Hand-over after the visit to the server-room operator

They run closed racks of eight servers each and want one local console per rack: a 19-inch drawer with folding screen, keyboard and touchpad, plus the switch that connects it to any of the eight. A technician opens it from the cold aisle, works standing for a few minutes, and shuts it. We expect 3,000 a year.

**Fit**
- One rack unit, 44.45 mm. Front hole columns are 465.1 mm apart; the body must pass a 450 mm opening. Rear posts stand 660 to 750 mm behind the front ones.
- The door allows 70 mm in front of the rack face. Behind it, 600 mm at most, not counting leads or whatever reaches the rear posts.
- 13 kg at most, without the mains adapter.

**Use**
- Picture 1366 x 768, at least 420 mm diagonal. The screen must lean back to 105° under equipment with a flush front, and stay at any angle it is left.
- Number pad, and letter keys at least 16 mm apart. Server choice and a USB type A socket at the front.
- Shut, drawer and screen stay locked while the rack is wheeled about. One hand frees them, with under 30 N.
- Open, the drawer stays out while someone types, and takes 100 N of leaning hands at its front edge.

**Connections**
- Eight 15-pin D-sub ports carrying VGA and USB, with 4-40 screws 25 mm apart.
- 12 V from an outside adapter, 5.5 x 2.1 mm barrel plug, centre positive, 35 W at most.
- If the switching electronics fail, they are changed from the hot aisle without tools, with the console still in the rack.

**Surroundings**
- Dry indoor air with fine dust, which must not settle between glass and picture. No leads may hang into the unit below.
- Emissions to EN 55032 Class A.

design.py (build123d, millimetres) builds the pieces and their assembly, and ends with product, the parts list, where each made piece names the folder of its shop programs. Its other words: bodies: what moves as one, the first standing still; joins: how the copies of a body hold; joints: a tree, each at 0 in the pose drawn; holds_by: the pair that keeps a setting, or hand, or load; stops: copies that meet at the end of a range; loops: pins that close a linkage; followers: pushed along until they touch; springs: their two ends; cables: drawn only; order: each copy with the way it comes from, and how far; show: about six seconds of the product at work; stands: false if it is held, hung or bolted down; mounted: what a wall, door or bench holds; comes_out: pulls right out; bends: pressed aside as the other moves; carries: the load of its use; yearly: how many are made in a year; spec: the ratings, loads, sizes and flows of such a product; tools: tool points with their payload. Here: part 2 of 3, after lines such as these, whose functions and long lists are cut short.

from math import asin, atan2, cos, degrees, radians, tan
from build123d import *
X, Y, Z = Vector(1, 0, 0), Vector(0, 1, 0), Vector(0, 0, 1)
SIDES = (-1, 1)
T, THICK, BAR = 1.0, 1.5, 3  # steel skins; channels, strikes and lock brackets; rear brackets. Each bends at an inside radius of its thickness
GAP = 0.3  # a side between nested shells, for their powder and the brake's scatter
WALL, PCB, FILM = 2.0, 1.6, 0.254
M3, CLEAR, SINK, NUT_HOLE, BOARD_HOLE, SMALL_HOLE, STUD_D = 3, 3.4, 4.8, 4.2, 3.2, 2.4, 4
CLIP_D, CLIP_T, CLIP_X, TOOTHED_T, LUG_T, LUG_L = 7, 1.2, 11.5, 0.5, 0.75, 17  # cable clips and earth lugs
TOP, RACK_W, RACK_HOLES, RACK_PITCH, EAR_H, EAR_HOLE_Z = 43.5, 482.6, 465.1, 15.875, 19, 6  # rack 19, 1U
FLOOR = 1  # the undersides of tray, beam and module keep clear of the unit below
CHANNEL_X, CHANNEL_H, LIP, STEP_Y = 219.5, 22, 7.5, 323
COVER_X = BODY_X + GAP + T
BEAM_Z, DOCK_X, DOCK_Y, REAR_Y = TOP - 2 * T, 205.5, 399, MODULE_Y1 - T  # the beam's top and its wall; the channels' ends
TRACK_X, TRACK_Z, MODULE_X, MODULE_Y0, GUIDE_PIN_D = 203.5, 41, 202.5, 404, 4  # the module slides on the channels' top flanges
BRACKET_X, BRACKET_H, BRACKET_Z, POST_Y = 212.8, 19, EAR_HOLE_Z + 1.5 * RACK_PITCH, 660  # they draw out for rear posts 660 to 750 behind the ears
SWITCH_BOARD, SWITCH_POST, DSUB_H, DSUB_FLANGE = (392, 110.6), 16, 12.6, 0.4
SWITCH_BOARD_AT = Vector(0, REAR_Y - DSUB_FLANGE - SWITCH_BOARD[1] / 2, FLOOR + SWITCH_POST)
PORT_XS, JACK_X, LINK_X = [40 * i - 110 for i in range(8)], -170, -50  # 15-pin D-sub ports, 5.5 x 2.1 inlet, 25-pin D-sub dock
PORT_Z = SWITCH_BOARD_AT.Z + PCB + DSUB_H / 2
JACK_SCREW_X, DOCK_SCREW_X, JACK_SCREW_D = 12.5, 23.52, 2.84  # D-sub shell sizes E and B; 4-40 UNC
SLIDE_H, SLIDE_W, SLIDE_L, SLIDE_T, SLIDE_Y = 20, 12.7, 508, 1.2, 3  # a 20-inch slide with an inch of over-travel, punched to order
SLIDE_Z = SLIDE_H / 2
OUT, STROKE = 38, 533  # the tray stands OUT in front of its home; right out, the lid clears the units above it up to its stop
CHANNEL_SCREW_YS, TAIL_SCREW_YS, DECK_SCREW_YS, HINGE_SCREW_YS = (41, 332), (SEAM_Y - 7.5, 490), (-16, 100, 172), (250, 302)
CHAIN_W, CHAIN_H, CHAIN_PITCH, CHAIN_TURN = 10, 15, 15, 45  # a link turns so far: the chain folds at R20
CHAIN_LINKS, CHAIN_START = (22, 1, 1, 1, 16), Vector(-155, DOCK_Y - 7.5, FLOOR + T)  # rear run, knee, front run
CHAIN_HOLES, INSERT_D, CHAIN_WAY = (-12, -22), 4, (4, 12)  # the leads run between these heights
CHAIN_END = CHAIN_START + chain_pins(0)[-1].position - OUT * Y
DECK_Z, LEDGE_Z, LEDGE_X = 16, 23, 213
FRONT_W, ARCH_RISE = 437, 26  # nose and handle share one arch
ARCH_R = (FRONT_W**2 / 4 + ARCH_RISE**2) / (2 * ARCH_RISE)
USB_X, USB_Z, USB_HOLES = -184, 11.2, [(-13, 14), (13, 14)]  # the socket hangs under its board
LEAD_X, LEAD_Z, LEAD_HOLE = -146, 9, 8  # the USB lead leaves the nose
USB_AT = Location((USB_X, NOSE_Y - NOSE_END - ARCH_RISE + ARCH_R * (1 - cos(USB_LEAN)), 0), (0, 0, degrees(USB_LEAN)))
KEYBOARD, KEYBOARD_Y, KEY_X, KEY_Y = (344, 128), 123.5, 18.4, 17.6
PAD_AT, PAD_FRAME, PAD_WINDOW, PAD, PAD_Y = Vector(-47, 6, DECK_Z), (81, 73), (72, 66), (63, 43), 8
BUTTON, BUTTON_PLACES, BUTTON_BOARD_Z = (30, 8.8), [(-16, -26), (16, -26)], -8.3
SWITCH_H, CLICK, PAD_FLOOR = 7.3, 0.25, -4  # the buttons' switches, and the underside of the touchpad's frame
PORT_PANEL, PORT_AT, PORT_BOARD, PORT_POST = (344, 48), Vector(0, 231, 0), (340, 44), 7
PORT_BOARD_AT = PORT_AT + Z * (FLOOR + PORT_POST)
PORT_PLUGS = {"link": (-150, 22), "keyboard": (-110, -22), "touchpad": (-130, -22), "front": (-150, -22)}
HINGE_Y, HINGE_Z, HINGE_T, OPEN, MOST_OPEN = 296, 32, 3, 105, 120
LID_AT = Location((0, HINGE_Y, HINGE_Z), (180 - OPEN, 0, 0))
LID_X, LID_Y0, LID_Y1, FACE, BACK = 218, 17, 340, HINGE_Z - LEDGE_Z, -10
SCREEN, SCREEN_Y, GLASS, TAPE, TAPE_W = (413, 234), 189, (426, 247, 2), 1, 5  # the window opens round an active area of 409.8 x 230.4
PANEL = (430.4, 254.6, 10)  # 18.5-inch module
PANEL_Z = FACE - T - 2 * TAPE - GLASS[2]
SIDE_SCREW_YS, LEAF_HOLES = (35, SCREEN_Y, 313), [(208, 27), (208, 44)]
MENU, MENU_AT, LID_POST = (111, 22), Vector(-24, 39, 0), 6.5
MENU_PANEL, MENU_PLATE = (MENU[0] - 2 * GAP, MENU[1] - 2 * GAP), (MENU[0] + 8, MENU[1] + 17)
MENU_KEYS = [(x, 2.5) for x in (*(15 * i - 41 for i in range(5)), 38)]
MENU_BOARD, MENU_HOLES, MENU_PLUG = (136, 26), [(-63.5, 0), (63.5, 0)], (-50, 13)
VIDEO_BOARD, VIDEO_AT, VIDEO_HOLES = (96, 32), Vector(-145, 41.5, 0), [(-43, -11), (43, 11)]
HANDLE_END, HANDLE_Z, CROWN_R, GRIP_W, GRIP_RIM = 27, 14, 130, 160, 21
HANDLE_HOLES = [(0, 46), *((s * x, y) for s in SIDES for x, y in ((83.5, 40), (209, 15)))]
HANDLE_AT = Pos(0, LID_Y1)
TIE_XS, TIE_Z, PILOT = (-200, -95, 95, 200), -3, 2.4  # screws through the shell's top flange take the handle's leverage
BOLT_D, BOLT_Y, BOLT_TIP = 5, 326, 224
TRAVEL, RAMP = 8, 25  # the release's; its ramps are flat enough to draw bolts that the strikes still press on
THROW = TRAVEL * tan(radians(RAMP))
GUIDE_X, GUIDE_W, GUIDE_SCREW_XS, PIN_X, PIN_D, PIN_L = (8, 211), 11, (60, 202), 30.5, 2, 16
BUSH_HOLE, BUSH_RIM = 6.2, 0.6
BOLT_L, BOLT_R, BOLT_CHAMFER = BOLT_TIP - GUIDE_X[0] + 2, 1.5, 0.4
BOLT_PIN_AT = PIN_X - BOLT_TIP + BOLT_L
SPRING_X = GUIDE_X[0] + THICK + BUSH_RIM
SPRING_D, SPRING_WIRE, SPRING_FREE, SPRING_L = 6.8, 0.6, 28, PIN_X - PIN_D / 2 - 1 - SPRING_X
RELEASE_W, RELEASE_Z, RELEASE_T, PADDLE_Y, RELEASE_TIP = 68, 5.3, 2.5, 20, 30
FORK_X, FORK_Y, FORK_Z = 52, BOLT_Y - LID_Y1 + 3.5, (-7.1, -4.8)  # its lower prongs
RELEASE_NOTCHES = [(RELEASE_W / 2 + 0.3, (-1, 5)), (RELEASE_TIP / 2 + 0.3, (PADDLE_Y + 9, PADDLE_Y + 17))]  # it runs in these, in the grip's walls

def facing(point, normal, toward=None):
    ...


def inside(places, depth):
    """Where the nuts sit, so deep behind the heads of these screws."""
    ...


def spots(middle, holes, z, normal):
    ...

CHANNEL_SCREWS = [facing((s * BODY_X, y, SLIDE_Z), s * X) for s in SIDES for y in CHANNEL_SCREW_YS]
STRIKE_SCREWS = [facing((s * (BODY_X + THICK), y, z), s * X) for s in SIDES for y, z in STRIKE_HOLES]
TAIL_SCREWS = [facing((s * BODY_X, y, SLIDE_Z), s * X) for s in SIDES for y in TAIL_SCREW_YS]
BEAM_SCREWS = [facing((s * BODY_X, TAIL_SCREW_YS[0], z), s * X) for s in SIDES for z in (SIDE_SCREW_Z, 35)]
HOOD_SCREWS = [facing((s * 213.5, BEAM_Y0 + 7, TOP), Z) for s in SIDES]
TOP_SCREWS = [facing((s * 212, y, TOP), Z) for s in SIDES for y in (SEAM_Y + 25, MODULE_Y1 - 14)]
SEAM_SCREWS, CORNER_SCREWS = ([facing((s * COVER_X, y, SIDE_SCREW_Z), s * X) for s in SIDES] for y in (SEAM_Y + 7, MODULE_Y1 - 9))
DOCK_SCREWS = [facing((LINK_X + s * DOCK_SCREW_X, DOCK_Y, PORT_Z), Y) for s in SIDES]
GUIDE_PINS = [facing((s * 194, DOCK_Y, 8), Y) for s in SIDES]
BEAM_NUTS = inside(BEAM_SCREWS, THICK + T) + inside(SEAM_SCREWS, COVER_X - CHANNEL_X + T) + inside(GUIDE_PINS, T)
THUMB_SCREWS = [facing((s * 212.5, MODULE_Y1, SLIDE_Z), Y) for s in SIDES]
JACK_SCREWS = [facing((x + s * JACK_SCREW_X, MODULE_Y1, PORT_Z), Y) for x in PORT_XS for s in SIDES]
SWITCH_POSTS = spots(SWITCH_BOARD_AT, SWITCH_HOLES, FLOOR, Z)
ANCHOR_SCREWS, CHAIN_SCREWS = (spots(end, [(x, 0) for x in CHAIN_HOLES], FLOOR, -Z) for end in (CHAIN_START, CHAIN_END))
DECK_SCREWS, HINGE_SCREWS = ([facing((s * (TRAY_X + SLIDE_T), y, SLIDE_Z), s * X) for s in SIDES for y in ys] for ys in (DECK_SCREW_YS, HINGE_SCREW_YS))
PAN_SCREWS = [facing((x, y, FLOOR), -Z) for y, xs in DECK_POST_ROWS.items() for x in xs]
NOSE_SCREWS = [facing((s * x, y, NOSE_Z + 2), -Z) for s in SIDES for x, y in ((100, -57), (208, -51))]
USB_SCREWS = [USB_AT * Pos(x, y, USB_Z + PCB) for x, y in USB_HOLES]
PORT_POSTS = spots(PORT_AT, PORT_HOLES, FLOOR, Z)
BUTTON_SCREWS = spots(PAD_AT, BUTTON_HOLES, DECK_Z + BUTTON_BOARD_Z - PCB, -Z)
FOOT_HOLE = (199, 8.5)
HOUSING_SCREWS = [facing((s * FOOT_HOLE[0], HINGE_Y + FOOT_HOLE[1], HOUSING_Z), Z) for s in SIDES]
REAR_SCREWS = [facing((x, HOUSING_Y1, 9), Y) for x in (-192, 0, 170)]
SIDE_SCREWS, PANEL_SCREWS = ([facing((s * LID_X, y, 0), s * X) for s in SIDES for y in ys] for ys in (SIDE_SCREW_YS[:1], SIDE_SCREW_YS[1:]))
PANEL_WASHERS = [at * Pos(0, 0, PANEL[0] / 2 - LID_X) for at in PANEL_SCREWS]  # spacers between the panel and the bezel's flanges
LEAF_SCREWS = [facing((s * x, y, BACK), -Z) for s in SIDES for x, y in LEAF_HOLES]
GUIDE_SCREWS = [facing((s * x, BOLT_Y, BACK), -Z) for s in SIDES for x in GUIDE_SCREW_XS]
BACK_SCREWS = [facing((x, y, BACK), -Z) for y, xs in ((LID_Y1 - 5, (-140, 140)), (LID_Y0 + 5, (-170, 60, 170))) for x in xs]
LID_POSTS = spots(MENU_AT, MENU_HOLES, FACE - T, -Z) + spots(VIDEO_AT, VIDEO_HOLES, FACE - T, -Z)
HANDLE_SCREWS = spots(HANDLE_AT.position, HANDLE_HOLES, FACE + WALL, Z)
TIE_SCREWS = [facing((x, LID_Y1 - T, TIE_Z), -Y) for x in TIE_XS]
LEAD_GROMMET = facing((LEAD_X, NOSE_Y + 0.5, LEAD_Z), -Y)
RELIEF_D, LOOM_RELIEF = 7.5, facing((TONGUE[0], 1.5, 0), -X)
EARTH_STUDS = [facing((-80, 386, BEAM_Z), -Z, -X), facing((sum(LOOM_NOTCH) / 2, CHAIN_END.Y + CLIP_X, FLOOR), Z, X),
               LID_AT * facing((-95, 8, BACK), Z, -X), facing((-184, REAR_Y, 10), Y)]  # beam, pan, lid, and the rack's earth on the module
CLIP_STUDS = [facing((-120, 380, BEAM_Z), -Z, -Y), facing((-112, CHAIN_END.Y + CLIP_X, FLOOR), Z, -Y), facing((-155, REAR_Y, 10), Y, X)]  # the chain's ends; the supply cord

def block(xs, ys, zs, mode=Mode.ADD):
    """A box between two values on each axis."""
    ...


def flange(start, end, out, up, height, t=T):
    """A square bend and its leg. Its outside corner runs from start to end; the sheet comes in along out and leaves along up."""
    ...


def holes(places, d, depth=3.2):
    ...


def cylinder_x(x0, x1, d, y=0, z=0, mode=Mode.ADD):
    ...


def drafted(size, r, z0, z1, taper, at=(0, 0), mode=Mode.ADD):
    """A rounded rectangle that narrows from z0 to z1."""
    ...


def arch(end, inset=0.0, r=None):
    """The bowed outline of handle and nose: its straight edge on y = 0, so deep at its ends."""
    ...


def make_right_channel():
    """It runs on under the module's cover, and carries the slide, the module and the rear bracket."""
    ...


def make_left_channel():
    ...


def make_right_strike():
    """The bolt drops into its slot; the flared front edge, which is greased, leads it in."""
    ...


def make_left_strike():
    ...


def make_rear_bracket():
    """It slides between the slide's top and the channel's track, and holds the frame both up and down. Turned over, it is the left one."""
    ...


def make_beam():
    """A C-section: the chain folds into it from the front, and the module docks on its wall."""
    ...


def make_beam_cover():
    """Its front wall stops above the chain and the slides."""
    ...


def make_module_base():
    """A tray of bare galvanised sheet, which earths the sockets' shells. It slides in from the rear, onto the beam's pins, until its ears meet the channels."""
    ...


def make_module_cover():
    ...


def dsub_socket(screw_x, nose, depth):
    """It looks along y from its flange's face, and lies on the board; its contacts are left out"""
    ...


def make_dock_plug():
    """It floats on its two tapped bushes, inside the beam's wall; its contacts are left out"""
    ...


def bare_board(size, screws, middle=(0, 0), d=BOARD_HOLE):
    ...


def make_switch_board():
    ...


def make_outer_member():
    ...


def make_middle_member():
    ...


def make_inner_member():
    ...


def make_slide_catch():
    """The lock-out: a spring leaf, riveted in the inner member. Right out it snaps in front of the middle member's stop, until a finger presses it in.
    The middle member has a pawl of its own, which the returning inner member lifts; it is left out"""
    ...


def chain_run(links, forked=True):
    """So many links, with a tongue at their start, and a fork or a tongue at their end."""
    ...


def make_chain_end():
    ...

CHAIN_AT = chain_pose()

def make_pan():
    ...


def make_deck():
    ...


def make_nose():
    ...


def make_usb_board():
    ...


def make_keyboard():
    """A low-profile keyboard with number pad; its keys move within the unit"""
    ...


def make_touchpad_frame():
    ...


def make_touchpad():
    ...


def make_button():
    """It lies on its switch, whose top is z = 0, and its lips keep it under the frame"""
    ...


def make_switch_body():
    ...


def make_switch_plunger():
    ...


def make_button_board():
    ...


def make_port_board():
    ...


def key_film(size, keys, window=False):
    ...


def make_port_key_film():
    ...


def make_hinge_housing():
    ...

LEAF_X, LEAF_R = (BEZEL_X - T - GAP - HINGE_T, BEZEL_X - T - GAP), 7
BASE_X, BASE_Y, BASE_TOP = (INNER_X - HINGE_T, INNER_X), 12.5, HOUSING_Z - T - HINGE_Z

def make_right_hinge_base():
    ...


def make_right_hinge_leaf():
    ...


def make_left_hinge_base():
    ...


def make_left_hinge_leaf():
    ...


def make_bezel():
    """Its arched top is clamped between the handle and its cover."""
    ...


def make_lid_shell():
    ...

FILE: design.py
def snap_bush(bore, hole, t, rim):
    """For a hole in sheet of thickness t, whose face is z = 0"""
    r = hole / 2
    with BuildPart() as bush:
        with BuildSketch(Plane.XZ):
            Polygon((bore / 2, rim), (r + 1, rim), (r + 1, 0), (r, 0), (r, -t), (r + 0.35, -t), (r - 0.1, -t - 2 * rim), (bore / 2, -t - 2 * rim), align=None)
        revolve(revolution_arc=325)  # open, so that it closes up to pass
    return bush.part


def make_lead_grommet():
    with BuildPart() as grommet:
        with Locations((0, 0, 0.9), (0, 0, -T - 0.9)):
            Cylinder(5.5, 1.8)
        fillet(grommet.edges(), 0.7)
        Cylinder(LEAD_HOLE / 2, T, align=(Align.CENTER, Align.CENTER, Align.MAX))
        Hole(2.5)
    return grommet.part

def make_glass():
    return Box(*GLASS, align=(Align.CENTER, Align.CENTER, Align.MIN))


def make_foam_tape():
    with BuildPart() as tape:
        with BuildSketch():
            Rectangle(*GLASS[:2])
            offset(amount=-TAPE_W, mode=Mode.SUBTRACT)
        extrude(amount=TAPE)
    return tape.part


PANEL_HOLES = [(s * PANEL[0] / 2, k * (SIDE_SCREW_YS[2] - SCREEN_Y), -PANEL_Z) for s in SIDES for k in (-1, 0, 1)]


def make_panel():
    with BuildPart() as panel:
        Box(*PANEL, align=(Align.CENTER, Align.CENTER, Align.MAX))
        holes([facing(at, X) for at in PANEL_HOLES], M3, 4)  # tapped mounting holes in its frame
    return panel.part


def make_video_board():
    with BuildPart() as board:
        add(bare_board(VIDEO_BOARD, VIDEO_HOLES))
        block((-8, 8), (-8, 8), (-2, 0))  # scaler
        block((18, 38), (-16, -10), (-6, 0))  # video and 12 V in
        block((-41, -11), (-3, 2), (-5, 0))  # LVDS and backlight out, with room for its plug
        block((42, 47), (-15, -3), (-5, 0))  # menu keys
    return board.part


def make_menu_board():
    return bare_board(MENU_BOARD, MENU_HOLES)


def make_menu_key_film():
    return key_film(MENU_PANEL, MENU_KEYS)


def make_menu_plate():
    """Spot-welded behind the bezel's window: the film lies on it, and gives at its domes only."""
    with BuildPart() as plate:
        with BuildSketch():
            RectangleRounded(*MENU_PLATE, 2)
            with Locations(*MENU_KEYS):
                Circle(6, mode=Mode.SUBTRACT)
        extrude(amount=T)
    return plate.part


def handle_body(inset):
    """The arch under a crown that falls toward the front, so far inside the skin."""
    with BuildPart() as body:
        for z, draft in ((FACE - T, 0), (BACK - 1, 0.5)):
            with BuildSketch(Plane.XY.offset(z)):
                add(arch(HANDLE_END, inset + draft, 0.8 if inset else 2.5))
        loft(ruled=True)
        cylinder_x(-FRONT_W, FRONT_W, 2 * (CROWN_R - inset), -2, BACK + CROWN_R, Mode.INTERSECT)
        fillet(body.faces().sort_by(Axis.Z)[0].edges(), 0.6 if inset else 1.2)
    return body.part


def grip_well(grow):
    with BuildPart() as well:
        for z, draft in ((FACE - T, 0), (BACK - 1, 0.4)):
            with BuildSketch(Plane.XY.offset(z)) as outline:
                with Locations((0, HANDLE_END + ARCH_RISE - ARCH_R)):
                    Circle(ARCH_R - GRIP_RIM + grow + draft)
                with Locations((0, 2.6 - grow - draft)):
                    Rectangle(GRIP_W + 2 * (grow + draft), 100, align=(Align.CENTER, Align.MIN), mode=Mode.INTERSECT)
                fillet(outline.vertices().group_by(Axis.Y)[-1], 10 + grow)
        loft(ruled=True)
    return well.part


def handle_room():
    with BuildPart() as room:
        add(handle_body(WALL))
        add(grip_well(WALL), mode=Mode.SUBTRACT)
        for x in TIE_XS:
            drafted((6.4, 22), 1, BACK, TIE_Z + 3, 1.5, (x, 0), Mode.SUBTRACT)  # lying bosses
    return room.part


def tie_pilots():
    with BuildPart() as pilots:
        with Locations(*[(x, 0, TIE_Z) for x in TIE_XS]):
            Cylinder(PILOT / 2, 18.5, rotation=(90, 0, 0))
        with BuildSketch(Plane.XZ.offset(9.2)):
            with Locations(*[(x, BACK + 3.3) for x in TIE_XS]):
                RectangleRounded(3.8, 1.9, 0.4)  # cored under each, against sink marks
        extrude(amount=-18.4, taper=0.5)
    return pilots.part


def make_handle():
    with BuildPart() as room:
        add(handle_room())
        with Locations(*[(x, y, 0) for x, y in HANDLE_HOLES]):
            Cone(3.3, 3, 20, mode=Mode.SUBTRACT)  # screw bosses
    with BuildPart() as handle:
        add(handle_body(0))
        add(grip_well(0), mode=Mode.SUBTRACT)
        add(room.part, mode=Mode.SUBTRACT)
        for x, y in HANDLE_HOLES:
            depth = FACE - T - BACK - WALL - y * y / (2 * CROWN_R)  # cored down to the crown
            with Locations((x, y, FACE - T - depth / 2)):
                Cone(PILOT / 2 - depth / 100, PILOT / 2, depth, mode=Mode.SUBTRACT)
        for x in TIE_XS:
            drafted((9, 1.5), 0.3, FACE - T, BACK + 1.5, 0.5, (x, 0.7))  # seats on the shell's flange
        add(tie_pilots(), mode=Mode.SUBTRACT)
        for half, ys in RELEASE_NOTCHES:
            block((-half, half), ys, (RELEASE_Z - 0.2, FACE), Mode.SUBTRACT)
    return handle.part


def cover_body(inset):
    with BuildPart() as body:
        with BuildSketch(Plane.XY.offset(FACE)):
            add(arch(HANDLE_END, inset, 0.8 if inset else 2.5))
        extrude(amount=HANDLE_Z - FACE - inset, taper=2)
    return body.part


def cover_room():
    with BuildPart() as room:
        add(cover_body(WALL))
        with Locations(*[(x, y, (FACE + HANDLE_Z) / 2) for x, y in HANDLE_HOLES]):
            Cone(4.6, 5, HANDLE_Z - FACE, mode=Mode.SUBTRACT)
    return room.part


def make_handle_cover():
    with BuildPart() as cover:
        add(cover_body(0))
        fillet(cover.edges().group_by(Axis.Z)[-1], 0.8)
        add(cover_room(), mode=Mode.SUBTRACT)
        with Locations(*[(x, y, (FACE + WALL + HANDLE_Z) / 2) for x, y in HANDLE_HOLES]):
            Cone(3.4, 3.8, HANDLE_Z - FACE - WALL, mode=Mode.SUBTRACT)
        holes([Pos(x, y, FACE) for x, y in HANDLE_HOLES], 3.2)
    return cover.part


def fork_gap():
    """The room between the release's prongs, which widens toward their ends."""
    with BuildPart() as gap:
        with BuildSketch(Plane.YZ):
            Polygon((FORK_Y, FORK_Z[1]), (FORK_Y, RELEASE_Z), (FORK_Y - 40, RELEASE_Z + 0.5), (FORK_Y - 40, FORK_Z[1] - 0.5), align=None)
        extrude(amount=FORK_X + 3, both=True)
    return gap.part


def make_release():
    """Drawn toward the user by its paddle, its ramps pull the bolts' pins inward. Each is forked round its bolt, so that it neither twists nor cocks it."""
    pin_y, end = BOLT_Y - LID_Y1, BOLT_Y - LID_Y1 - TRAVEL - 1

    def ramp(y):
        return PIN_X + PIN_D / 2 / cos(radians(RAMP)) + (y - pin_y) * tan(radians(RAMP)), y

    with BuildPart() as release:
        with BuildSketch(Plane.XY.offset(RELEASE_Z)):
            Polygon((0, pin_y + 1.3), ramp(pin_y + 1.3), ramp(end), (FORK_X - 16, end), (FORK_X, pin_y), (FORK_X, -TRAVEL), (RELEASE_W / 2, -TRAVEL),
                    (RELEASE_W / 2, PADDLE_Y + 2.5), (RELEASE_TIP / 2, PADDLE_Y + 2.5), (RELEASE_TIP / 2, PADDLE_Y + 14), (0, PADDLE_Y + 14), align=None)
            mirror(about=Plane.YZ)
        extrude(amount=RELEASE_T)
        with BuildSketch(Plane.XY.offset(FORK_Z[0])):
            Polygon(ramp(end), (FORK_X - 16, end), (FORK_X - 2, FORK_Y), ramp(FORK_Y), align=None)
            mirror(about=Plane.YZ)
        extrude(amount=FORK_Z[1] - FORK_Z[0])
        add(fork_gap(), mode=Mode.SUBTRACT)
        for s in SIDES:
            drafted((18.5, 1.9), 0.3, RELEASE_Z + 1, FORK_Z[0], 0.5, (s * (FORK_X - 10), FORK_Y + 0.25))
        drafted((RELEASE_W, 2.5), 0.8, RELEASE_Z, -5, 1, (0, PADDLE_Y + 1.25))
        drafted((RELEASE_W - 8, 1.6), 0.5, RELEASE_Z, RELEASE_Z - 2, 1, (0, 3.35))  # rests against the grip's rear wall
    return release.part

def make_lock_bolt():
    """Along z, from its inner end."""
    with BuildPart() as bolt:
        Cylinder(BOLT_D / 2, BOLT_L, align=(Align.CENTER, Align.CENTER, Align.MIN))
        fillet(bolt.edges().sort_by(Axis.Z)[-1], BOLT_R)
        chamfer(bolt.edges().sort_by(Axis.Z)[0], BOLT_CHAMFER)
        holes([facing((0, 0, BOLT_PIN_AT), X)], PIN_D)
    return bolt.part


def make_bolt_guide():
    """Its lugs carry the bolt in plastic bushes. The pin runs clear in its slot, whose outer end stops the bolt."""
    floor = BACK + T
    with BuildPart() as guide:
        block((GUIDE_X[0] + 2 * THICK, GUIDE_X[1] - 2 * THICK), (-GUIDE_W / 2, GUIDE_W / 2), (floor, floor + THICK))
        for s, x in zip(SIDES, GUIDE_X):
            flange((x, -GUIDE_W / 2, floor), (x, GUIDE_W / 2, floor), s * X, Z, 14, THICK)
        cylinder_x(*GUIDE_X, BUSH_HOLE, mode=Mode.SUBTRACT)
        with BuildSketch(Plane.XY.offset(floor)):
            with Locations((PIN_X - (THROW + 0.8) / 2, 0)):
                SlotOverall(THROW + 0.8 + PIN_D, PIN_D + 1.2)  # the release meets the handle before the pin meets the inner end
        extrude(amount=THICK, mode=Mode.SUBTRACT)
        holes([Pos(x, 0, floor) for x in GUIDE_SCREW_XS], NUT_HOLE)
    return guide.part


def tube(d, bore, length, origin=Align.MIN):
    with BuildPart() as part:
        Cylinder(d / 2, length, align=(Align.CENTER, Align.CENTER, origin))
        Hole(bore / 2)
    return part.part


def make_bolt_spring():
    return tube(SPRING_D, SPRING_D - 2 * SPRING_WIRE, SPRING_L)


# ---------- Fasteners

def cross_recess(top, across, depth):
    with Locations(Pos(0, 0, top), Pos(0, 0, top) * Rot(0, 0, 90)):
        Box(across, across / 5, 2 * depth, mode=Mode.SUBTRACT)


def make_flat_screw(length):
    """M3, with the small countersunk head that is used in the thin sheet of computer cases."""
    with BuildPart() as screw:
        Cone(CLEAR / 2, SINK / 2, (SINK - CLEAR) / 2, align=(Align.CENTER, Align.CENTER, Align.MAX))
        Cylinder(M3 / 2, length, align=(Align.CENTER, Align.CENTER, Align.MAX))
        cross_recess(0, 2.4, 0.9)
    return screw.part


def make_round_screw(d, length, head, high, key=0):
    with BuildPart() as screw:
        Cylinder(head / 2, high, align=(Align.CENTER, Align.CENTER, Align.MIN))
        fillet(screw.edges().sort_by(Axis.Z)[-1], 0.7 * high)
        Cylinder(d / 2, length, align=(Align.CENTER, Align.CENTER, Align.MAX))
        if key:
            with BuildSketch(Plane.XY.offset(high)):
                RegularPolygon(key / 2, 6, major_radius=False)
            extrude(amount=-0.6 * high, mode=Mode.SUBTRACT)
        else:
            cross_recess(high, head / 2, 0.6 * high)
    return screw.part


def make_clinch_nut():
    with BuildPart() as nut:
        Cylinder(6.3 / 2, 1.5, align=(Align.CENTER, Align.CENTER, Align.MIN))
        Cylinder(NUT_HOLE / 2, 0.9, align=(Align.CENTER, Align.CENTER, Align.MAX))
        Hole(M3 / 2)
    return nut.part


def make_nut(flats, high, bore):
    with BuildPart() as nut:
        with BuildSketch():
            RegularPolygon(flats / 2, 6, major_radius=False)
            Circle(bore / 2, mode=Mode.SUBTRACT)
        extrude(amount=high)
    return nut.part


def make_jack_screw():
    with BuildPart() as screw:
        add(make_nut(4.75, 4.8, JACK_SCREW_D))
        Cylinder(JACK_SCREW_D / 2, 0.8, align=(Align.CENTER, Align.CENTER, Align.MIN))
        Cylinder(JACK_SCREW_D / 2, 5, align=(Align.CENTER, Align.CENTER, Align.MAX))
    return screw.part


def make_guide_pin():
    """It centres the module before the dock's shells meet."""
    with BuildPart() as pin:
        Cylinder(GUIDE_PIN_D / 2, 17, align=(Align.CENTER, Align.CENTER, Align.MIN))
        chamfer(pin.edges().sort_by(Axis.Z)[-1], 1.5)
        add(make_nut(5.5, 2.5, M3))
        Cylinder(M3 / 2, 3, align=(Align.CENTER, Align.CENTER, Align.MAX))
    return pin.part


def make_stud():
    with BuildPart() as stud:
        Cylinder(STUD_D / 2, 10, align=(Align.CENTER, Align.CENTER, Align.MIN))
        chamfer(stud.edges().sort_by(Axis.Z)[-1], 0.45)
    return stud.part


def make_thumb_ferrule():
    with BuildPart() as ferrule:
        Cylinder(4, 4, align=(Align.CENTER, Align.CENTER, Align.MIN))
        Cylinder(5.5 / 2, 0.9, align=(Align.CENTER, Align.CENTER, Align.MAX))
        Hole(BOARD_HOLE / 2)
    return ferrule.part


def make_thumb_screw():
    with BuildPart() as screw:
        Cylinder(5.25, 10, align=(Align.CENTER, Align.CENTER, Align.MIN))
        with PolarLocations(5.25, 16):
            Box(0.8, 0.8, 20, mode=Mode.SUBTRACT)  # knurl
        Cylinder(M3 / 2, 8.5, align=(Align.CENTER, Align.CENTER, Align.MAX))
        cross_recess(10, 3.2, 1.8)
    return screw.part


def make_thumb_nut():
    """Its collar carries the knurled head clear of the cord's clip."""
    with BuildPart() as nut:
        Cylinder(4, 6, align=(Align.CENTER, Align.CENTER, Align.MIN))
        with Locations((0, 0, 6)):
            Cylinder(8, 3.5, align=(Align.CENTER, Align.CENTER, Align.MIN))
        with PolarLocations(8, 24):
            Box(0.8, 0.8, 20, mode=Mode.SUBTRACT)  # knurl
        Hole(STUD_D / 2)
    return nut.part


def make_toothed_washer():
    with BuildPart() as washer:
        add(tube(8, 4.3, TOOTHED_T))
        with PolarLocations(4, 8):
            Box(2, 1, 2, mode=Mode.SUBTRACT)
    return washer.part


def make_earth_lug():
    with BuildPart() as lug:
        with BuildSketch():
            Circle(4)
            Rectangle(8, 2.8, align=(Align.MIN, Align.CENTER))
            Circle(4.3 / 2, mode=Mode.SUBTRACT)
        extrude(amount=LUG_T)
        cylinder_x(7, LUG_L, 4.3, z=1.7)
    return lug.part


def make_cable_clip():
    with BuildPart() as clip:
        with BuildSketch(Plane.XZ):
            with Locations((-5, 0)):
                Rectangle(CLIP_X + 5, 2 * CLIP_T, align=Align.MIN)
            with Locations((CLIP_X, CLIP_T + CLIP_D / 2)):
                Circle(CLIP_D / 2 + CLIP_T)
                Circle(CLIP_D / 2, mode=Mode.SUBTRACT)
        extrude(amount=5, both=True)
        Hole(2.2)
    return clip.part


def make_bolt_pin():
    with BuildPart() as pin:
        Cylinder(PIN_D / 2, PIN_L, align=(Align.CENTER, Align.CENTER, Align.MAX))
        chamfer(pin.edges().filter_by(GeomType.CIRCLE), 0.45, 0.2)
        Hole(PIN_D / 2 - 0.4)
        block((-0.12, 0.12), (-PIN_D, 0), (-PIN_L, 0), Mode.SUBTRACT)
    return pin.part


def make_weld_post(length):
    """A tapped stud, ordered to length and welded to the back of a face that shows"""
    with BuildPart() as post:
        Cylinder(2.5, length, align=(Align.CENTER, Align.CENTER, Align.MIN))
        Cylinder(3, 0.7, align=(Align.CENTER, Align.CENTER, Align.MIN))
        holes([Pos(0, 0, length)], M3, min(length - 0.6, 6))
    return post.part


def lifted(places, height):
    return [at * Pos(0, 0, height) for at in places]


BACK_POST = FACE - BACK - 2 * T
DECK_POST, NOSE_POST = DECK_Z - 2 * T - FLOOR, DECK_Z - T - NOSE_SCREWS[0].position.Z - WALL
SLIDES_AT = [Location((s * CHANNEL_X, SLIDE_Y, SLIDE_Z), (0, 90 - 90 * s, 0)) for s in SIDES]
GUIDES_AT = [LID_AT * Location((0, BOLT_Y, 0), (0, 0, 90 - 90 * s)) for s in SIDES]
ALONG_BOLT = [at * Rot(0, 90, 0) for at in GUIDES_AT]
SWITCHES_AT = spots(PAD_AT, BUTTON_PLACES, DECK_Z + BUTTON_BOARD_Z, Z)
HINGE_AT = Pos(0, HINGE_Y, HINGE_Z)
LID_BOARD_Z = FACE - T - LID_POST - PCB
BUSHES_AT = [at * Pos(0, 0, x) for at in ALONG_BOLT for x in (GUIDE_X[0] + THICK, GUIDE_X[1])]
EARTH_WASHERS = lifted(EARTH_STUDS, T) + lifted(EARTH_STUDS[-1:], T + TOOTHED_T)  # the rack's lead goes between the last two
EARTH_LUGS = lifted(EARTH_STUDS[:-1], T + TOOTHED_T)
EARTH_NUTS = lifted(EARTH_LUGS, LUG_T)
THUMB_NUTS = lifted(EARTH_WASHERS[-1:], TOOTHED_T) + lifted(CLIP_STUDS[-1:], T + 2 * CLIP_T)  # on the module, whose leads come off by hand

if __name__ == "__main__":
    short_flat, flat, long_flat = map(make_flat_screw, (4, 5, 6))
    nut, insert, stud, stud_nut = make_clinch_nut(), tube(INSERT_D, M3, 4, Align.MAX), make_stud(), make_nut(7, 3.2, STUD_D)
    board_screw, channel_screw = make_round_screw(M3, 5, 5.7, 1.65, 2), make_round_screw(4, 4, 7.6, 2.2, 2.5)
    handle_screw, small_screw = make_round_screw(2.9, 9.5, 5.5, 2.4), make_round_screw(2.2, 6.5, 4.2, 1.8)
    outer, middle, inner, chain_end = make_outer_member(), make_middle_member(), make_inner_member(), make_chain_end()
    bracket, socket, jack_screw, link = make_rear_bracket(), dsub_socket(JACK_SCREW_X, 17.1, 9), make_jack_screw(), chain_run(1)
    button, switch, plunger, tape = make_button(), make_switch_body(), make_switch_plunger(), make_foam_tape()
    guide, bolt, spring, washer, pin = make_bolt_guide(), make_lock_bolt(), make_bolt_spring(), tube(9, 5.3, 1), make_bolt_pin()
    assembly = Compound(children=[
        Location() * make_left_channel(),  # Left channel-1
        Location() * make_right_channel(),  # Right channel-1
        Location() * make_left_strike(),  # Left strike-1
        Location() * make_right_strike(),  # Right strike-1
        *[Location((0, 0, BRACKET_Z), (0, 90 - 90 * s, 0)) * bracket for s in SIDES],  # Rear bracket
        Location() * make_beam(),  # Beam-1
        Pos(LINK_X, DOCK_Y - T, PORT_Z) * make_dock_plug(),  # Dock plug-1
        Location() * make_beam_cover(),  # Beam cover-1
        Location() * make_module_base(),  # Module base-1
        Location() * make_module_cover(),  # Module cover-1
        Location(SWITCH_BOARD_AT) * make_switch_board(),  # Switch board-1
        *[Pos(x, REAR_Y, PORT_Z) * socket for x in PORT_XS],  # Server socket
        Location((LINK_X, REAR_Y - SWITCH_BOARD[1] - 2 * DSUB_FLANGE, PORT_Z), (0, 0, 180)) * dsub_socket(DOCK_SCREW_X, 39.1, 10),  # Dock socket-1
        *[at * outer for at in SLIDES_AT],  # Slide outer rail
        *[Pos(0, -OUT) * at * middle for at in SLIDES_AT],  # Slide middle rail
        *[Pos(0, -OUT) * at * inner for at in SLIDES_AT],  # Slide inner rail
        *[Pos(0, -OUT) * at * make_slide_catch() for at in SLIDES_AT],  # Slide catch
        *[Location(at) * chain_end for at in (CHAIN_START, CHAIN_END)],  # Cable chain end
        CHAIN_AT[0] * chain_run(CHAIN_LINKS[0]),  # Cable chain rear run-1
        CHAIN_AT[1] * link,  # Cable chain rear link-1
        CHAIN_AT[2] * link,  # Cable chain middle link-1
        CHAIN_AT[3] * link,  # Cable chain front link-1
        CHAIN_AT[4] * chain_run(CHAIN_LINKS[4], False),  # Cable chain front run-1
        Location() * make_pan(),  # Pan-1
        Location() * make_deck(),  # Deck-1
        Location() * make_nose(),  # Nose-1
        Location() * make_hinge_housing(),  # Hinge housing-1
        Pos(0, KEYBOARD_Y, FLOOR + T) * make_keyboard(),  # Keyboard-1
        Location(PAD_AT) * make_touchpad_frame(),  # Touchpad frame-1
        Location(PAD_AT + (0, PAD_Y, -2.5)) * make_touchpad(),  # Touchpad-1
        Location(PAD_AT + (0, 0, BUTTON_BOARD_Z - PCB)) * make_button_board(),  # Button board-1
        *[at * switch for at in SWITCHES_AT],  # Button switch
        *[at * plunger for at in SWITCHES_AT],  # Button switch plunger
        *[at * button for at in lifted(SWITCHES_AT, SWITCH_H)],  # Button
        Location(PORT_BOARD_AT) * make_port_board(),  # Port board-1
        Location(PORT_AT + Z * DECK_Z) * make_port_key_film(),  # Port key film-1
        USB_AT * Location((0, 0, USB_Z + PCB), (0, 180, 0)) * make_usb_board(),  # USB board-1
        HINGE_AT * make_left_hinge_base(),  # Left hinge base-1
        HINGE_AT * make_right_hinge_base(),  # Right hinge base-1
        LID_AT * make_left_hinge_leaf(),  # Left hinge leaf-1
        LID_AT * make_right_hinge_leaf(),  # Right hinge leaf-1
        LID_AT * make_bezel(),  # Bezel-1
        LID_AT * make_lid_shell(),  # Lid shell-1
        LID_AT * LOOM_RELIEF * snap_bush(4.4, RELIEF_D, T, 1.2),  # Strain relief-1
        LEAD_GROMMET * make_lead_grommet(),  # Lead grommet-1
        LID_AT * Pos(0, SCREEN_Y, FACE - T - TAPE) * tape,  # Foam tape-1
        LID_AT * Pos(0, SCREEN_Y, PANEL_Z) * tape,  # Dust strip-1
        LID_AT * Pos(0, SCREEN_Y, PANEL_Z + TAPE) * make_glass(),  # Glass-1
        LID_AT * Pos(0, SCREEN_Y, PANEL_Z) * make_panel(),  # LCD panel-1
        LID_AT * Location(VIDEO_AT + Z * LID_BOARD_Z) * make_video_board(),  # Video board-1
        LID_AT * Location(MENU_AT + Z * LID_BOARD_Z) * make_menu_board(),  # Menu board-1
        LID_AT * Location(MENU_AT + Z * (FACE - 2 * T)) * make_menu_plate(),  # Menu plate-1
        LID_AT * Location(MENU_AT + Z * (FACE - T)) * make_menu_key_film(),  # Menu key film-1
        LID_AT * HANDLE_AT * make_handle(),  # Handle-1
        LID_AT * HANDLE_AT * make_handle_cover(),  # Handle cover-1
        LID_AT * HANDLE_AT * make_release(),  # Release-1
        *[at * guide for at in GUIDES_AT],  # Bolt guide
        *[at * snap_bush(BOLT_D + 0.1, BUSH_HOLE, THICK, BUSH_RIM) for at in BUSHES_AT],  # Bolt bush
        *[at * bolt for at in lifted(ALONG_BOLT, BOLT_TIP - BOLT_L)],  # Lock bolt
        *[at * spring for at in lifted(ALONG_BOLT, SPRING_X)],  # Bolt spring
        *[at * washer for at in lifted(ALONG_BOLT, PIN_X - PIN_D / 2 - 1)],  # Bolt washer
        *[at * Location((PIN_X, 0, BACK + T + 0.4 + PIN_L), (0, 0, -90)) * pin for at in GUIDES_AT],  # Bolt pin
        *[at * channel_screw for at in CHANNEL_SCREWS],  # Channel screw
        *[at * short_flat for at in TAIL_SCREWS],  # Tail screw
        *[at * flat for at in STRIKE_SCREWS],  # Strike screw
        *[at * nut for at in inside(STRIKE_SCREWS, 2 * THICK)],  # Strike nut
        *[at * flat for at in BEAM_SCREWS],  # Beam screw
        *[at * nut for at in BEAM_NUTS],  # Beam nut
        *[at * flat for at in HOOD_SCREWS],  # Beam cover screw
        *[at * nut for at in inside(HOOD_SCREWS, T + THICK)],  # Beam cover nut
        *[at * board_screw for at in DOCK_SCREWS],  # Dock screw
        *[at * make_guide_pin() for at in GUIDE_PINS],  # Guide pin
        *[at * short_flat for at in TOP_SCREWS],  # Top screw
        *[at * nut for at in lifted(TOP_SCREWS, TRACK_Z - TOP)],  # Top nut
        *[at * flat for at in SEAM_SCREWS + CORNER_SCREWS],  # Cover screw
        *[at * nut for at in inside(CORNER_SCREWS, COVER_X - CHANNEL_X)],  # Corner nut
        *[at * make_thumb_ferrule() for at in THUMB_SCREWS],  # Thumb screw ferrule
        *[at * make_thumb_screw() for at in lifted(THUMB_SCREWS, 4)],  # Thumb screw
        *[at * nut for at in inside(THUMB_SCREWS, T + THICK)],  # End nut
        *[at * jack_screw for at in JACK_SCREWS],  # Jack screw
        *[at * tube(NUT_HOLE, M3, SWITCH_POST) for at in SWITCH_POSTS],  # Module standoff
        *[at * board_screw for at in lifted(SWITCH_POSTS, SWITCH_POST + PCB)],  # Switch board screw

        *[at * flat for at in ANCHOR_SCREWS],  # Anchor screw
        *[at * flat for at in CHAIN_SCREWS],  # Chain screw
        *[at * insert for at in lifted(ANCHOR_SCREWS + CHAIN_SCREWS, -T)],  # Chain insert
        *[at * long_flat for at in DECK_SCREWS + HINGE_SCREWS],  # Slide screw

        *[at * nut for at in inside(DECK_SCREWS, SLIDE_T + 2 * T + GAP)],  # Deck nut
        *[at * flat for at in PAN_SCREWS],  # Pan screw
        *[at * make_weld_post(DECK_POST) for at in lifted(PAN_SCREWS, -T - DECK_POST)],  # Deck post
        *[at * flat for at in NOSE_SCREWS],  # Nose screw
        *[at * make_weld_post(NOSE_POST) for at in lifted(NOSE_SCREWS, -WALL - NOSE_POST)],  # Nose post
        *[at * small_screw for at in USB_SCREWS],  # USB board screw
        *[at * tube(NUT_HOLE, M3, PORT_POST) for at in PORT_POSTS],  # Pan standoff
        *[at * board_screw for at in lifted(PORT_POSTS, PORT_POST + PCB)],  # Port board screw
        *[at * small_screw for at in BUTTON_SCREWS],  # Button board screw
        *[at * flat for at in HOUSING_SCREWS],  # Housing screw
        *[at * flat for at in REAR_SCREWS],  # Rear screw
        *[at * nut for at in inside(REAR_SCREWS, 2 * T)],  # Pan nut
        *[LID_AT * at * long_flat for at in SIDE_SCREWS],  # Lid side screw
        *[LID_AT * at * long_flat for at in PANEL_SCREWS],  # Panel screw
        *[LID_AT * at * tube(7, 3.2, 0.5) for at in PANEL_WASHERS],  # Panel washer
        *[LID_AT * at * flat for at in LEAF_SCREWS],  # Leaf screw
        *[LID_AT * at * flat for at in GUIDE_SCREWS],  # Guide screw
        *[LID_AT * at * nut for at in inside(GUIDE_SCREWS, T + THICK)],  # Guide nut
        *[LID_AT * at * flat for at in BACK_SCREWS],  # Back screw
        *[LID_AT * at * make_weld_post(BACK_POST) for at in lifted(BACK_SCREWS, -T - BACK_POST)],  # Back post
        *[LID_AT * at * make_weld_post(LID_POST) for at in LID_POSTS],  # Bezel post
        *[LID_AT * at * board_screw for at in lifted(LID_POSTS, LID_POST + PCB)],  # Lid board screw
        *[LID_AT * at * handle_screw for at in HANDLE_SCREWS + TIE_SCREWS],  # Handle screw
        *[at * stud for at in EARTH_STUDS],  # Earth stud
        *[at * make_toothed_washer() for at in EARTH_WASHERS],  # Toothed washer
        *[at * make_earth_lug() for at in EARTH_LUGS],  # Earth lug
        *[at * stud_nut for at in EARTH_NUTS],  # Earth nut
        *[at * stud for at in CLIP_STUDS],  # Clip stud
        *[at * make_cable_clip() for at in lifted(CLIP_STUDS, T)],  # Cable clip
        *[at * stud_nut for at in lifted(CLIP_STUDS[:-1], T + 2 * CLIP_T)],  # Clip nut
        *[at * make_thumb_nut() for at in THUMB_NUTS],  # Thumb nut
    ])


# ---------- The product

def every(name, count):
    return [f"{name}-{k + 1}" for k in range(count if isinstance(count, int) else len(count))]


def members(singles, several):
    return [f"{name}-1" for name in singles.split(", ")] + [copy for name, count in several.items() for copy in every(name, count)]


def made(names, material, finish):
    return {name: {"folder": name.lower().replace(" ", "_"), "material": material, "finish": finish} for name in names.split(", ")}


def bought(names, what, finish, **more):
    return {name: {"bought": what, "finish": finish, **more} for name in names.split(", ")}


def tapped(d, start, end, male=False):
    return {"male": male, "d": d, "pitch": {JACK_SCREW_D: 0.635, 3: 0.5, 4: 0.7}[d], "from": list(start), "to": list(end)}


def flat_screws(names, length):
    return bought(names, f"small flat head screw M3 x {length}, head {SINK} x 0.7, cross recess, with nylon locking patch", "blackened steel",
                  material="bolt steel 23MnB4", threads=[tapped(M3, (0, 0, -0.7), (0, 0, -length), True)])


def post(name, length):
    thread = tapped(M3, (0, 0, length), (0, 0, max(length - 6, 0.6)))
    return bought(name, f"weld standoff M3 x {length:g}, ISO 13918 IT", "zinc steel", material="mild steel S235", threads=[thread])


def hinge(hand, s):
    """The pair holds the lid at any angle, even a fifth under its rating and a fifth worn: level, its weight asks 8 N m."""
    unit = dict(what=f"torque hinge with stop at {MOST_OPEN} degrees, {hand.lower()}, 6.5 N m closing and 4 opening", finish="nickel", material="steel C45")
    base = [tapped(M3, *((s * x, y - HINGE_Y, SLIDE_Z - HINGE_Z) for x in BASE_X[::-1])) for y in HINGE_SCREW_YS]
    base += [tapped(M3, *((s * FOOT_HOLE[0], FOOT_HOLE[1], BASE_TOP - z) for z in (0, HINGE_T)))]
    leaf = [tapped(M3, *((s * x, y, BACK + T + z) for z in (0, HINGE_T))) for x, y in LEAF_HOLES]
    leaf += [tapped(M3, *((s * x, SIDE_SCREW_YS[0], 0) for x in LEAF_X[::-1]))]
    return bought(f"{hand} hinge base", **unit, threads=base) | bought(f"{hand} hinge leaf", **unit, threads=leaf)


def on_lid(*point):
    return (LID_AT * Pos(*point)).position


def put(copies, way=None, travel=25):
    return {"put": copies if isinstance(copies, list) else [copies], **({"from": way, "travel": travel} if way else {})}


def drive(name, places, frame=Location(), first=0):
    """Steps that put these fasteners in along their axes, all that look one way together."""
    ways = {}
    for k, at in enumerate(places):
        ways.setdefault(tuple(round(v, 6) + 0 for v in (frame * at).z_axis.direction), []).append(f"{name}-{first + k + 1}")
    return [put(copies, way, 12) for way, copies in ways.items()]


def group(name, *steps):
    return {"group": name, "steps": list(steps)}


def earthing(k):
    top = [f"Earth lug-{k}", f"Earth nut-{k}"] if k <= len(EARTH_LUGS) else [f"Toothed washer-{k + 1}", "Thumb nut-1"]
    return [f"Earth stud-{k}", f"Toothed washer-{k}", *top]


def clipping(k):
    return [f"Clip stud-{k}", f"Cable clip-{k}", f"Clip nut-{k}" if k < len(CLIP_STUDS) else "Thumb nut-2"]


def studs(way, *stacks):
    return put([stack[0] for stack in stacks], -way, 12)


def on_studs(way, *stacks, aside=()):
    return [{"put": [copy], "path": [20 * way, *aside]} for stack in stacks for copy in stack[1:]]


def slides(rails, drawer):
    return {"Left rail": rails, "Right rail": rails, "drawer": drawer}


def slide(name, on, at, axis, ends, moves=None, **more):
    return {"name": name, "type": "slide", "on": on, "moves": moves or name, "at": at, "axis": axis, "range": ends, **more}


def cable(d, *legs):
    """A lead through these points; each leg is a body and its points."""
    bodies, points = zip(*[(body, Vector(p)) for body, *more in legs for p in more])
    steps = [(b - a).normalized() for a, b in zip(points, points[1:])]
    ways = [(a + b).normalized() for a, b in zip(steps[:1] + steps, steps + steps[-1:])]
    return {"d": d, "finish": "black rubber", "through": [list(stop) for stop in zip(bodies, points, ways)]}


def plug(name):
    """The last two points of a lead to the port board."""
    x, y = PORT_PLUGS[name]
    return [PORT_BOARD_AT + (x, y * reach, PCB + 1.5) for reach in (1.5, 1)]


def along(at, xs, z):
    return [(at * Pos(x, 0, z)).position for x in xs]


def lug(k):
    """The last two points of an earth wire."""
    return along(EARTH_LUGS[k - 1], (LUG_L + 6, LUG_L), 1.7)


def through_chain(rise):
    """The legs of a lead from the beam's clip to beyond the pan's, so far above the middle of its way."""
    beam, pan = (along(at, [CLIP_X], T + CLIP_T + CLIP_D / 2)[0] for at in CLIP_STUDS[:2])
    way = sum(CHAIN_WAY) / 2
    legs = [("frame", beam + 8 * X, beam - 8 * X, beam - (50, 3, 0), beam - (63, 3, 0.5), (-201, 378.5, 23), *along(Pos(CHAIN_START), (-28, -8), way)),
            *((body, *along(at, sorted({CHAIN_PITCH / 2, (links - 0.5) * CHAIN_PITCH}), way)) for body, at, links in zip(CHAIN_BODIES, CHAIN_AT, CHAIN_LINKS)),
            ("tray", *along(Pos(CHAIN_END), (-8, -26), way), pan + 5 * X, pan - 8 * X)]
    return [(body, *(Vector(p) + rise * Z for p in points)) for body, *points in legs]


UP, FRONT = LID_AT.y_axis.direction, LID_AT.z_axis.direction
HANDS = (("Left", -1, 1), ("Right", 1, 2))
STEEL = "steel DC01"
SLIDE = f"three-member ball slide {SLIDE_H} x {SLIDE_L}, travel {STROKE}, 20 kg, with end stops and a lock-out of 500 N in both stages"
CHAIN = f"snap-open cable chain {CHAIN_W} x {CHAIN_H}, R20, {sum(CHAIN_LINKS)} links, with end brackets"
CHAIN_BODIES = ("rear run", "rear link", "middle link", "front link", "front run")
THUMB, UNDONE = "captive thumb screw M3, self-clinching", 7 * 360
INSERTS = {  # clinched in, or stud-welded on
    "Beam nut": (BEAM_NUTS, "Beam-1", "press"),
    "Module standoff": (SWITCH_POSTS, "Module base-1", "press"), "Thumb screw ferrule": (THUMB_SCREWS, "Module base-1", "press"),
    "Deck nut": (DECK_SCREWS, "Deck-1", "press"), "Pan nut": (REAR_SCREWS, "Pan-1", "press"), "Pan standoff": (PORT_POSTS, "Pan-1", "press"),
    "Deck post": (PAN_SCREWS, "Deck-1", "weld"), "Nose post": (NOSE_SCREWS, "Deck-1", "weld"),
    "Bezel post": (LID_POSTS, "Bezel-1", "weld"), "Back post": (BACK_SCREWS, "Bezel-1", "weld")}
CHANNELS = ["Left channel-1", "Right channel-1"]
SINGLE = {"Beam cover nut": CHANNELS, "Corner nut": CHANNELS, "End nut": CHANNELS,  # one in each
          "Earth stud": ("Beam-1", "Pan-1", "Lid shell-1", "Module base-1"), "Clip stud": ("Beam-1", "Pan-1", "Module base-1")}
PAIRED = {"Strike nut": CHANNELS, "Top nut": CHANNELS, "Guide nut": every("Bolt guide", 2), "Chain insert": every("Cable chain end", 2)}  # two in each
TAPED = [("Foam tape-1", "Bezel-1"), ("Foam tape-1", "Glass-1"), ("Dust strip-1", "Glass-1"), ("Menu key film-1", "Menu plate-1"),
         ("Port key film-1", "Deck-1"), ("Keyboard-1", "Pan-1"), ("Touchpad frame-1", "Deck-1"), ("Touchpad-1", "Touchpad frame-1"),
         *((copy, "LCD panel-1") for copy in every("Panel washer", PANEL_WASHERS))]
SOCKETS = every("Server socket", PORT_XS) + ["Dock socket-1"]


def pair(name, k):
    return [f"{name}-{2 * k - 1}", f"{name}-{2 * k}"]


TRAY_ORDER = [  # all four leads are plugged into the port board while it lies open, before the deck comes down
    group("nose", put("Nose-1"), {"put": ["USB board-1"], "path": [USB_AT.y_axis.direction * 4.5, 25 * Z]}, *drive("USB board screw", USB_SCREWS)),
    group("touchpad", put("Button board-1"), put(every("Button switch", 2) + every("Button switch plunger", 2), Z), put(every("Button", 2), Z),
          put("Touchpad frame-1", Z), *drive("Button board screw", BUTTON_SCREWS), put("Touchpad-1", Z)),
    group("deck", put("Deck-1"), put(every("Deck post", PAN_SCREWS) + every("Nose post", NOSE_SCREWS), -Z), *drive("Deck nut", inside(DECK_SCREWS, 0)),
          put("@nose", -Z), *drive("Nose screw", NOSE_SCREWS), put("@touchpad", Z), put("Port key film-1", Z)),
    group("housing", put("Hinge housing-1"), *(put([f"{hand} hinge base-1", f"{hand} hinge leaf-1"], s * X) for hand, s, _ in HANDS),
          *drive("Housing screw", HOUSING_SCREWS)),
    put("Pan-1"), *drive("Pan nut", inside(REAR_SCREWS, 0)), put(every("Pan standoff", PORT_POSTS), -Z), studs(Z, earthing(2), clipping(2)), put("Lead grommet-1", -Y),
    put("Port board-1", Z), *drive("Port board screw", PORT_POSTS), put("Keyboard-1", Z), put("@deck", Z), *drive("Pan screw", PAN_SCREWS),
    {"put": ["@housing"], "path": [1.3 * Z, 70 * Y]}, *drive("Rear screw", REAR_SCREWS),
    *(put([f"Slide {part}-{k}" for part in ("outer rail", "middle rail", "inner rail", "catch")], s * X) for _, s, k in HANDS),
    *drive("Slide screw", DECK_SCREWS + HINGE_SCREWS)]
LID_ORDER = [  # the loom is plugged in before the lid is shut; its loose crimp contacts thread through tongue and housing
    group("panel", put("LCD panel-1"), *drive("Panel washer", PANEL_WASHERS, LID_AT)),
    group("screen", put("Bezel-1"), put(every("Bezel post", LID_POSTS) + every("Back post", BACK_SCREWS) + ["Menu plate-1"], -FRONT), put("Menu key film-1", FRONT),
          *(put(name, -FRONT) for name in ("Foam tape-1", "Glass-1", "Dust strip-1", "@panel")),
          put(["Menu board-1", "Video board-1"], -FRONT), *drive("Lid board screw", LID_POSTS, LID_AT)),
    *(group(f"{hand} guide", put(f"Bolt guide-{k}"), put(pair("Guide nut", k), FRONT), put(pair("Bolt bush", k), s * X, 8)) for hand, s, k in HANDS),
    group("lid", put("Lid shell-1"), studs(FRONT, earthing(3)), put("Strain relief-1", -X), *on_studs(FRONT, earthing(3)),
          put("Handle-1", UP), *drive("Handle screw", TIE_SCREWS, LID_AT, len(HANDLE_SCREWS)),
          *(put(f"@{hand} guide", FRONT) for hand, _, _ in HANDS), *drive("Guide screw", GUIDE_SCREWS, LID_AT),
          put(every("Bolt spring", 2), FRONT), put(every("Bolt washer", 2), FRONT), put("Release-1", FRONT),
          *(put(f"Lock bolt-{k}", s * X, BOLT_L + 5) for _, s, k in HANDS), put(every("Bolt pin", 2), FRONT),
          put("@screen", FRONT, 30), *drive("Back screw", BACK_SCREWS, LID_AT), *drive("Panel screw", PANEL_SCREWS, LID_AT),
          put("Handle cover-1", FRONT), *drive("Handle screw", HANDLE_SCREWS, LID_AT)),
    put("@lid", UP, 70), *drive("Lid side screw", SIDE_SCREWS, LID_AT), *drive("Leaf screw", LEAF_SCREWS, LID_AT)]
FRAME_ORDER = [  # the leads are laid in the open chain, and their contacts clicked into the dock plug
    group("chain", put(every("Cable chain end", 2) + [f"Cable chain {body}-1" for body in CHAIN_BODIES]), put(every("Chain insert", 4), -Z)),
    put("@chain", Y, 40), *drive("Chain screw", CHAIN_SCREWS), *on_studs(Z, earthing(2), clipping(2), aside=[200 * Y]),
    group("beam", put("Beam-1"), *drive("Beam nut", BEAM_NUTS), *drive("Guide pin", GUIDE_PINS), studs(-Z, earthing(1), clipping(1)),
          put("Dock plug-1", -Y), *drive("Dock screw", DOCK_SCREWS), *on_studs(-Z, earthing(1), clipping(1))),
    put("@beam", Y, 40), *drive("Anchor screw", ANCHOR_SCREWS),
    *(group(f"{hand} side", put(f"{hand} channel-1"), put([*pair("Strike nut", k), f"Corner nut-{k}"], -s * X), put(f"Beam cover nut-{k}", -Z, 12),
            put(pair("Top nut", k), Z), put(f"End nut-{k}", -Y), put(f"{hand} strike-1", s * X), put(pair("Strike screw", k), s * X)) for hand, s, k in HANDS),
    *(put(f"@{hand} side", s * X) for hand, s, _ in HANDS), *drive("Channel screw", CHANNEL_SCREWS), *drive("Tail screw", TAIL_SCREWS), *drive("Beam screw", BEAM_SCREWS),
    put("Beam cover-1", Z), *drive("Beam cover screw", HOOD_SCREWS),
    put("Module cover-1", Z, 50), *drive("Top screw", TOP_SCREWS), *drive("Cover screw", SEAM_SCREWS + CORNER_SCREWS),
    group("switch", put("Switch board-1"), put(SOCKETS, Z)),
    group("module", put("Module base-1"), put(every("Module standoff", SWITCH_POSTS), -Z), studs(Y, earthing(4), clipping(3)),
          *(put([f"Thumb screw ferrule-{k}", f"Thumb screw-{k}"], Y) for k in (1, 2)), {"put": ["@switch"], "path": [-8 * Y, 50 * Z]},
          *drive("Jack screw", JACK_SCREWS), *drive("Switch board screw", SWITCH_POSTS), *on_studs(Y, earthing(4), clipping(3))),
    put("@module", Y, 125), put(every("Rear bracket", 2), Y, 170)]

MENU_LEAD, VIDEO = MENU_AT + (*MENU_PLUG, LID_BOARD_Z + PCB + 1.5), VIDEO_AT + Z * (LID_BOARD_Z - 3)
FROM_DOCK = [Vector(LINK_X, DOCK_Y - T - 8, PORT_Z), Vector(LINK_X - 5, 377, PORT_Z + 3), Vector(LINK_X - 22, 369, PORT_Z + 8)]
INTO_LID = [("tray", (-152, 319, 6), (-165.5, 315.5, 10), (-171, 306.5, 20), (-165.5, 297.5, 30), (-152, 294, 34)),
            ("lid", on_lid(LOOM_RELIEF.position - 3 * X), on_lid(LOOM_RELIEF.position + 4 * X))]  # it twists over the 120 between clip and strain relief
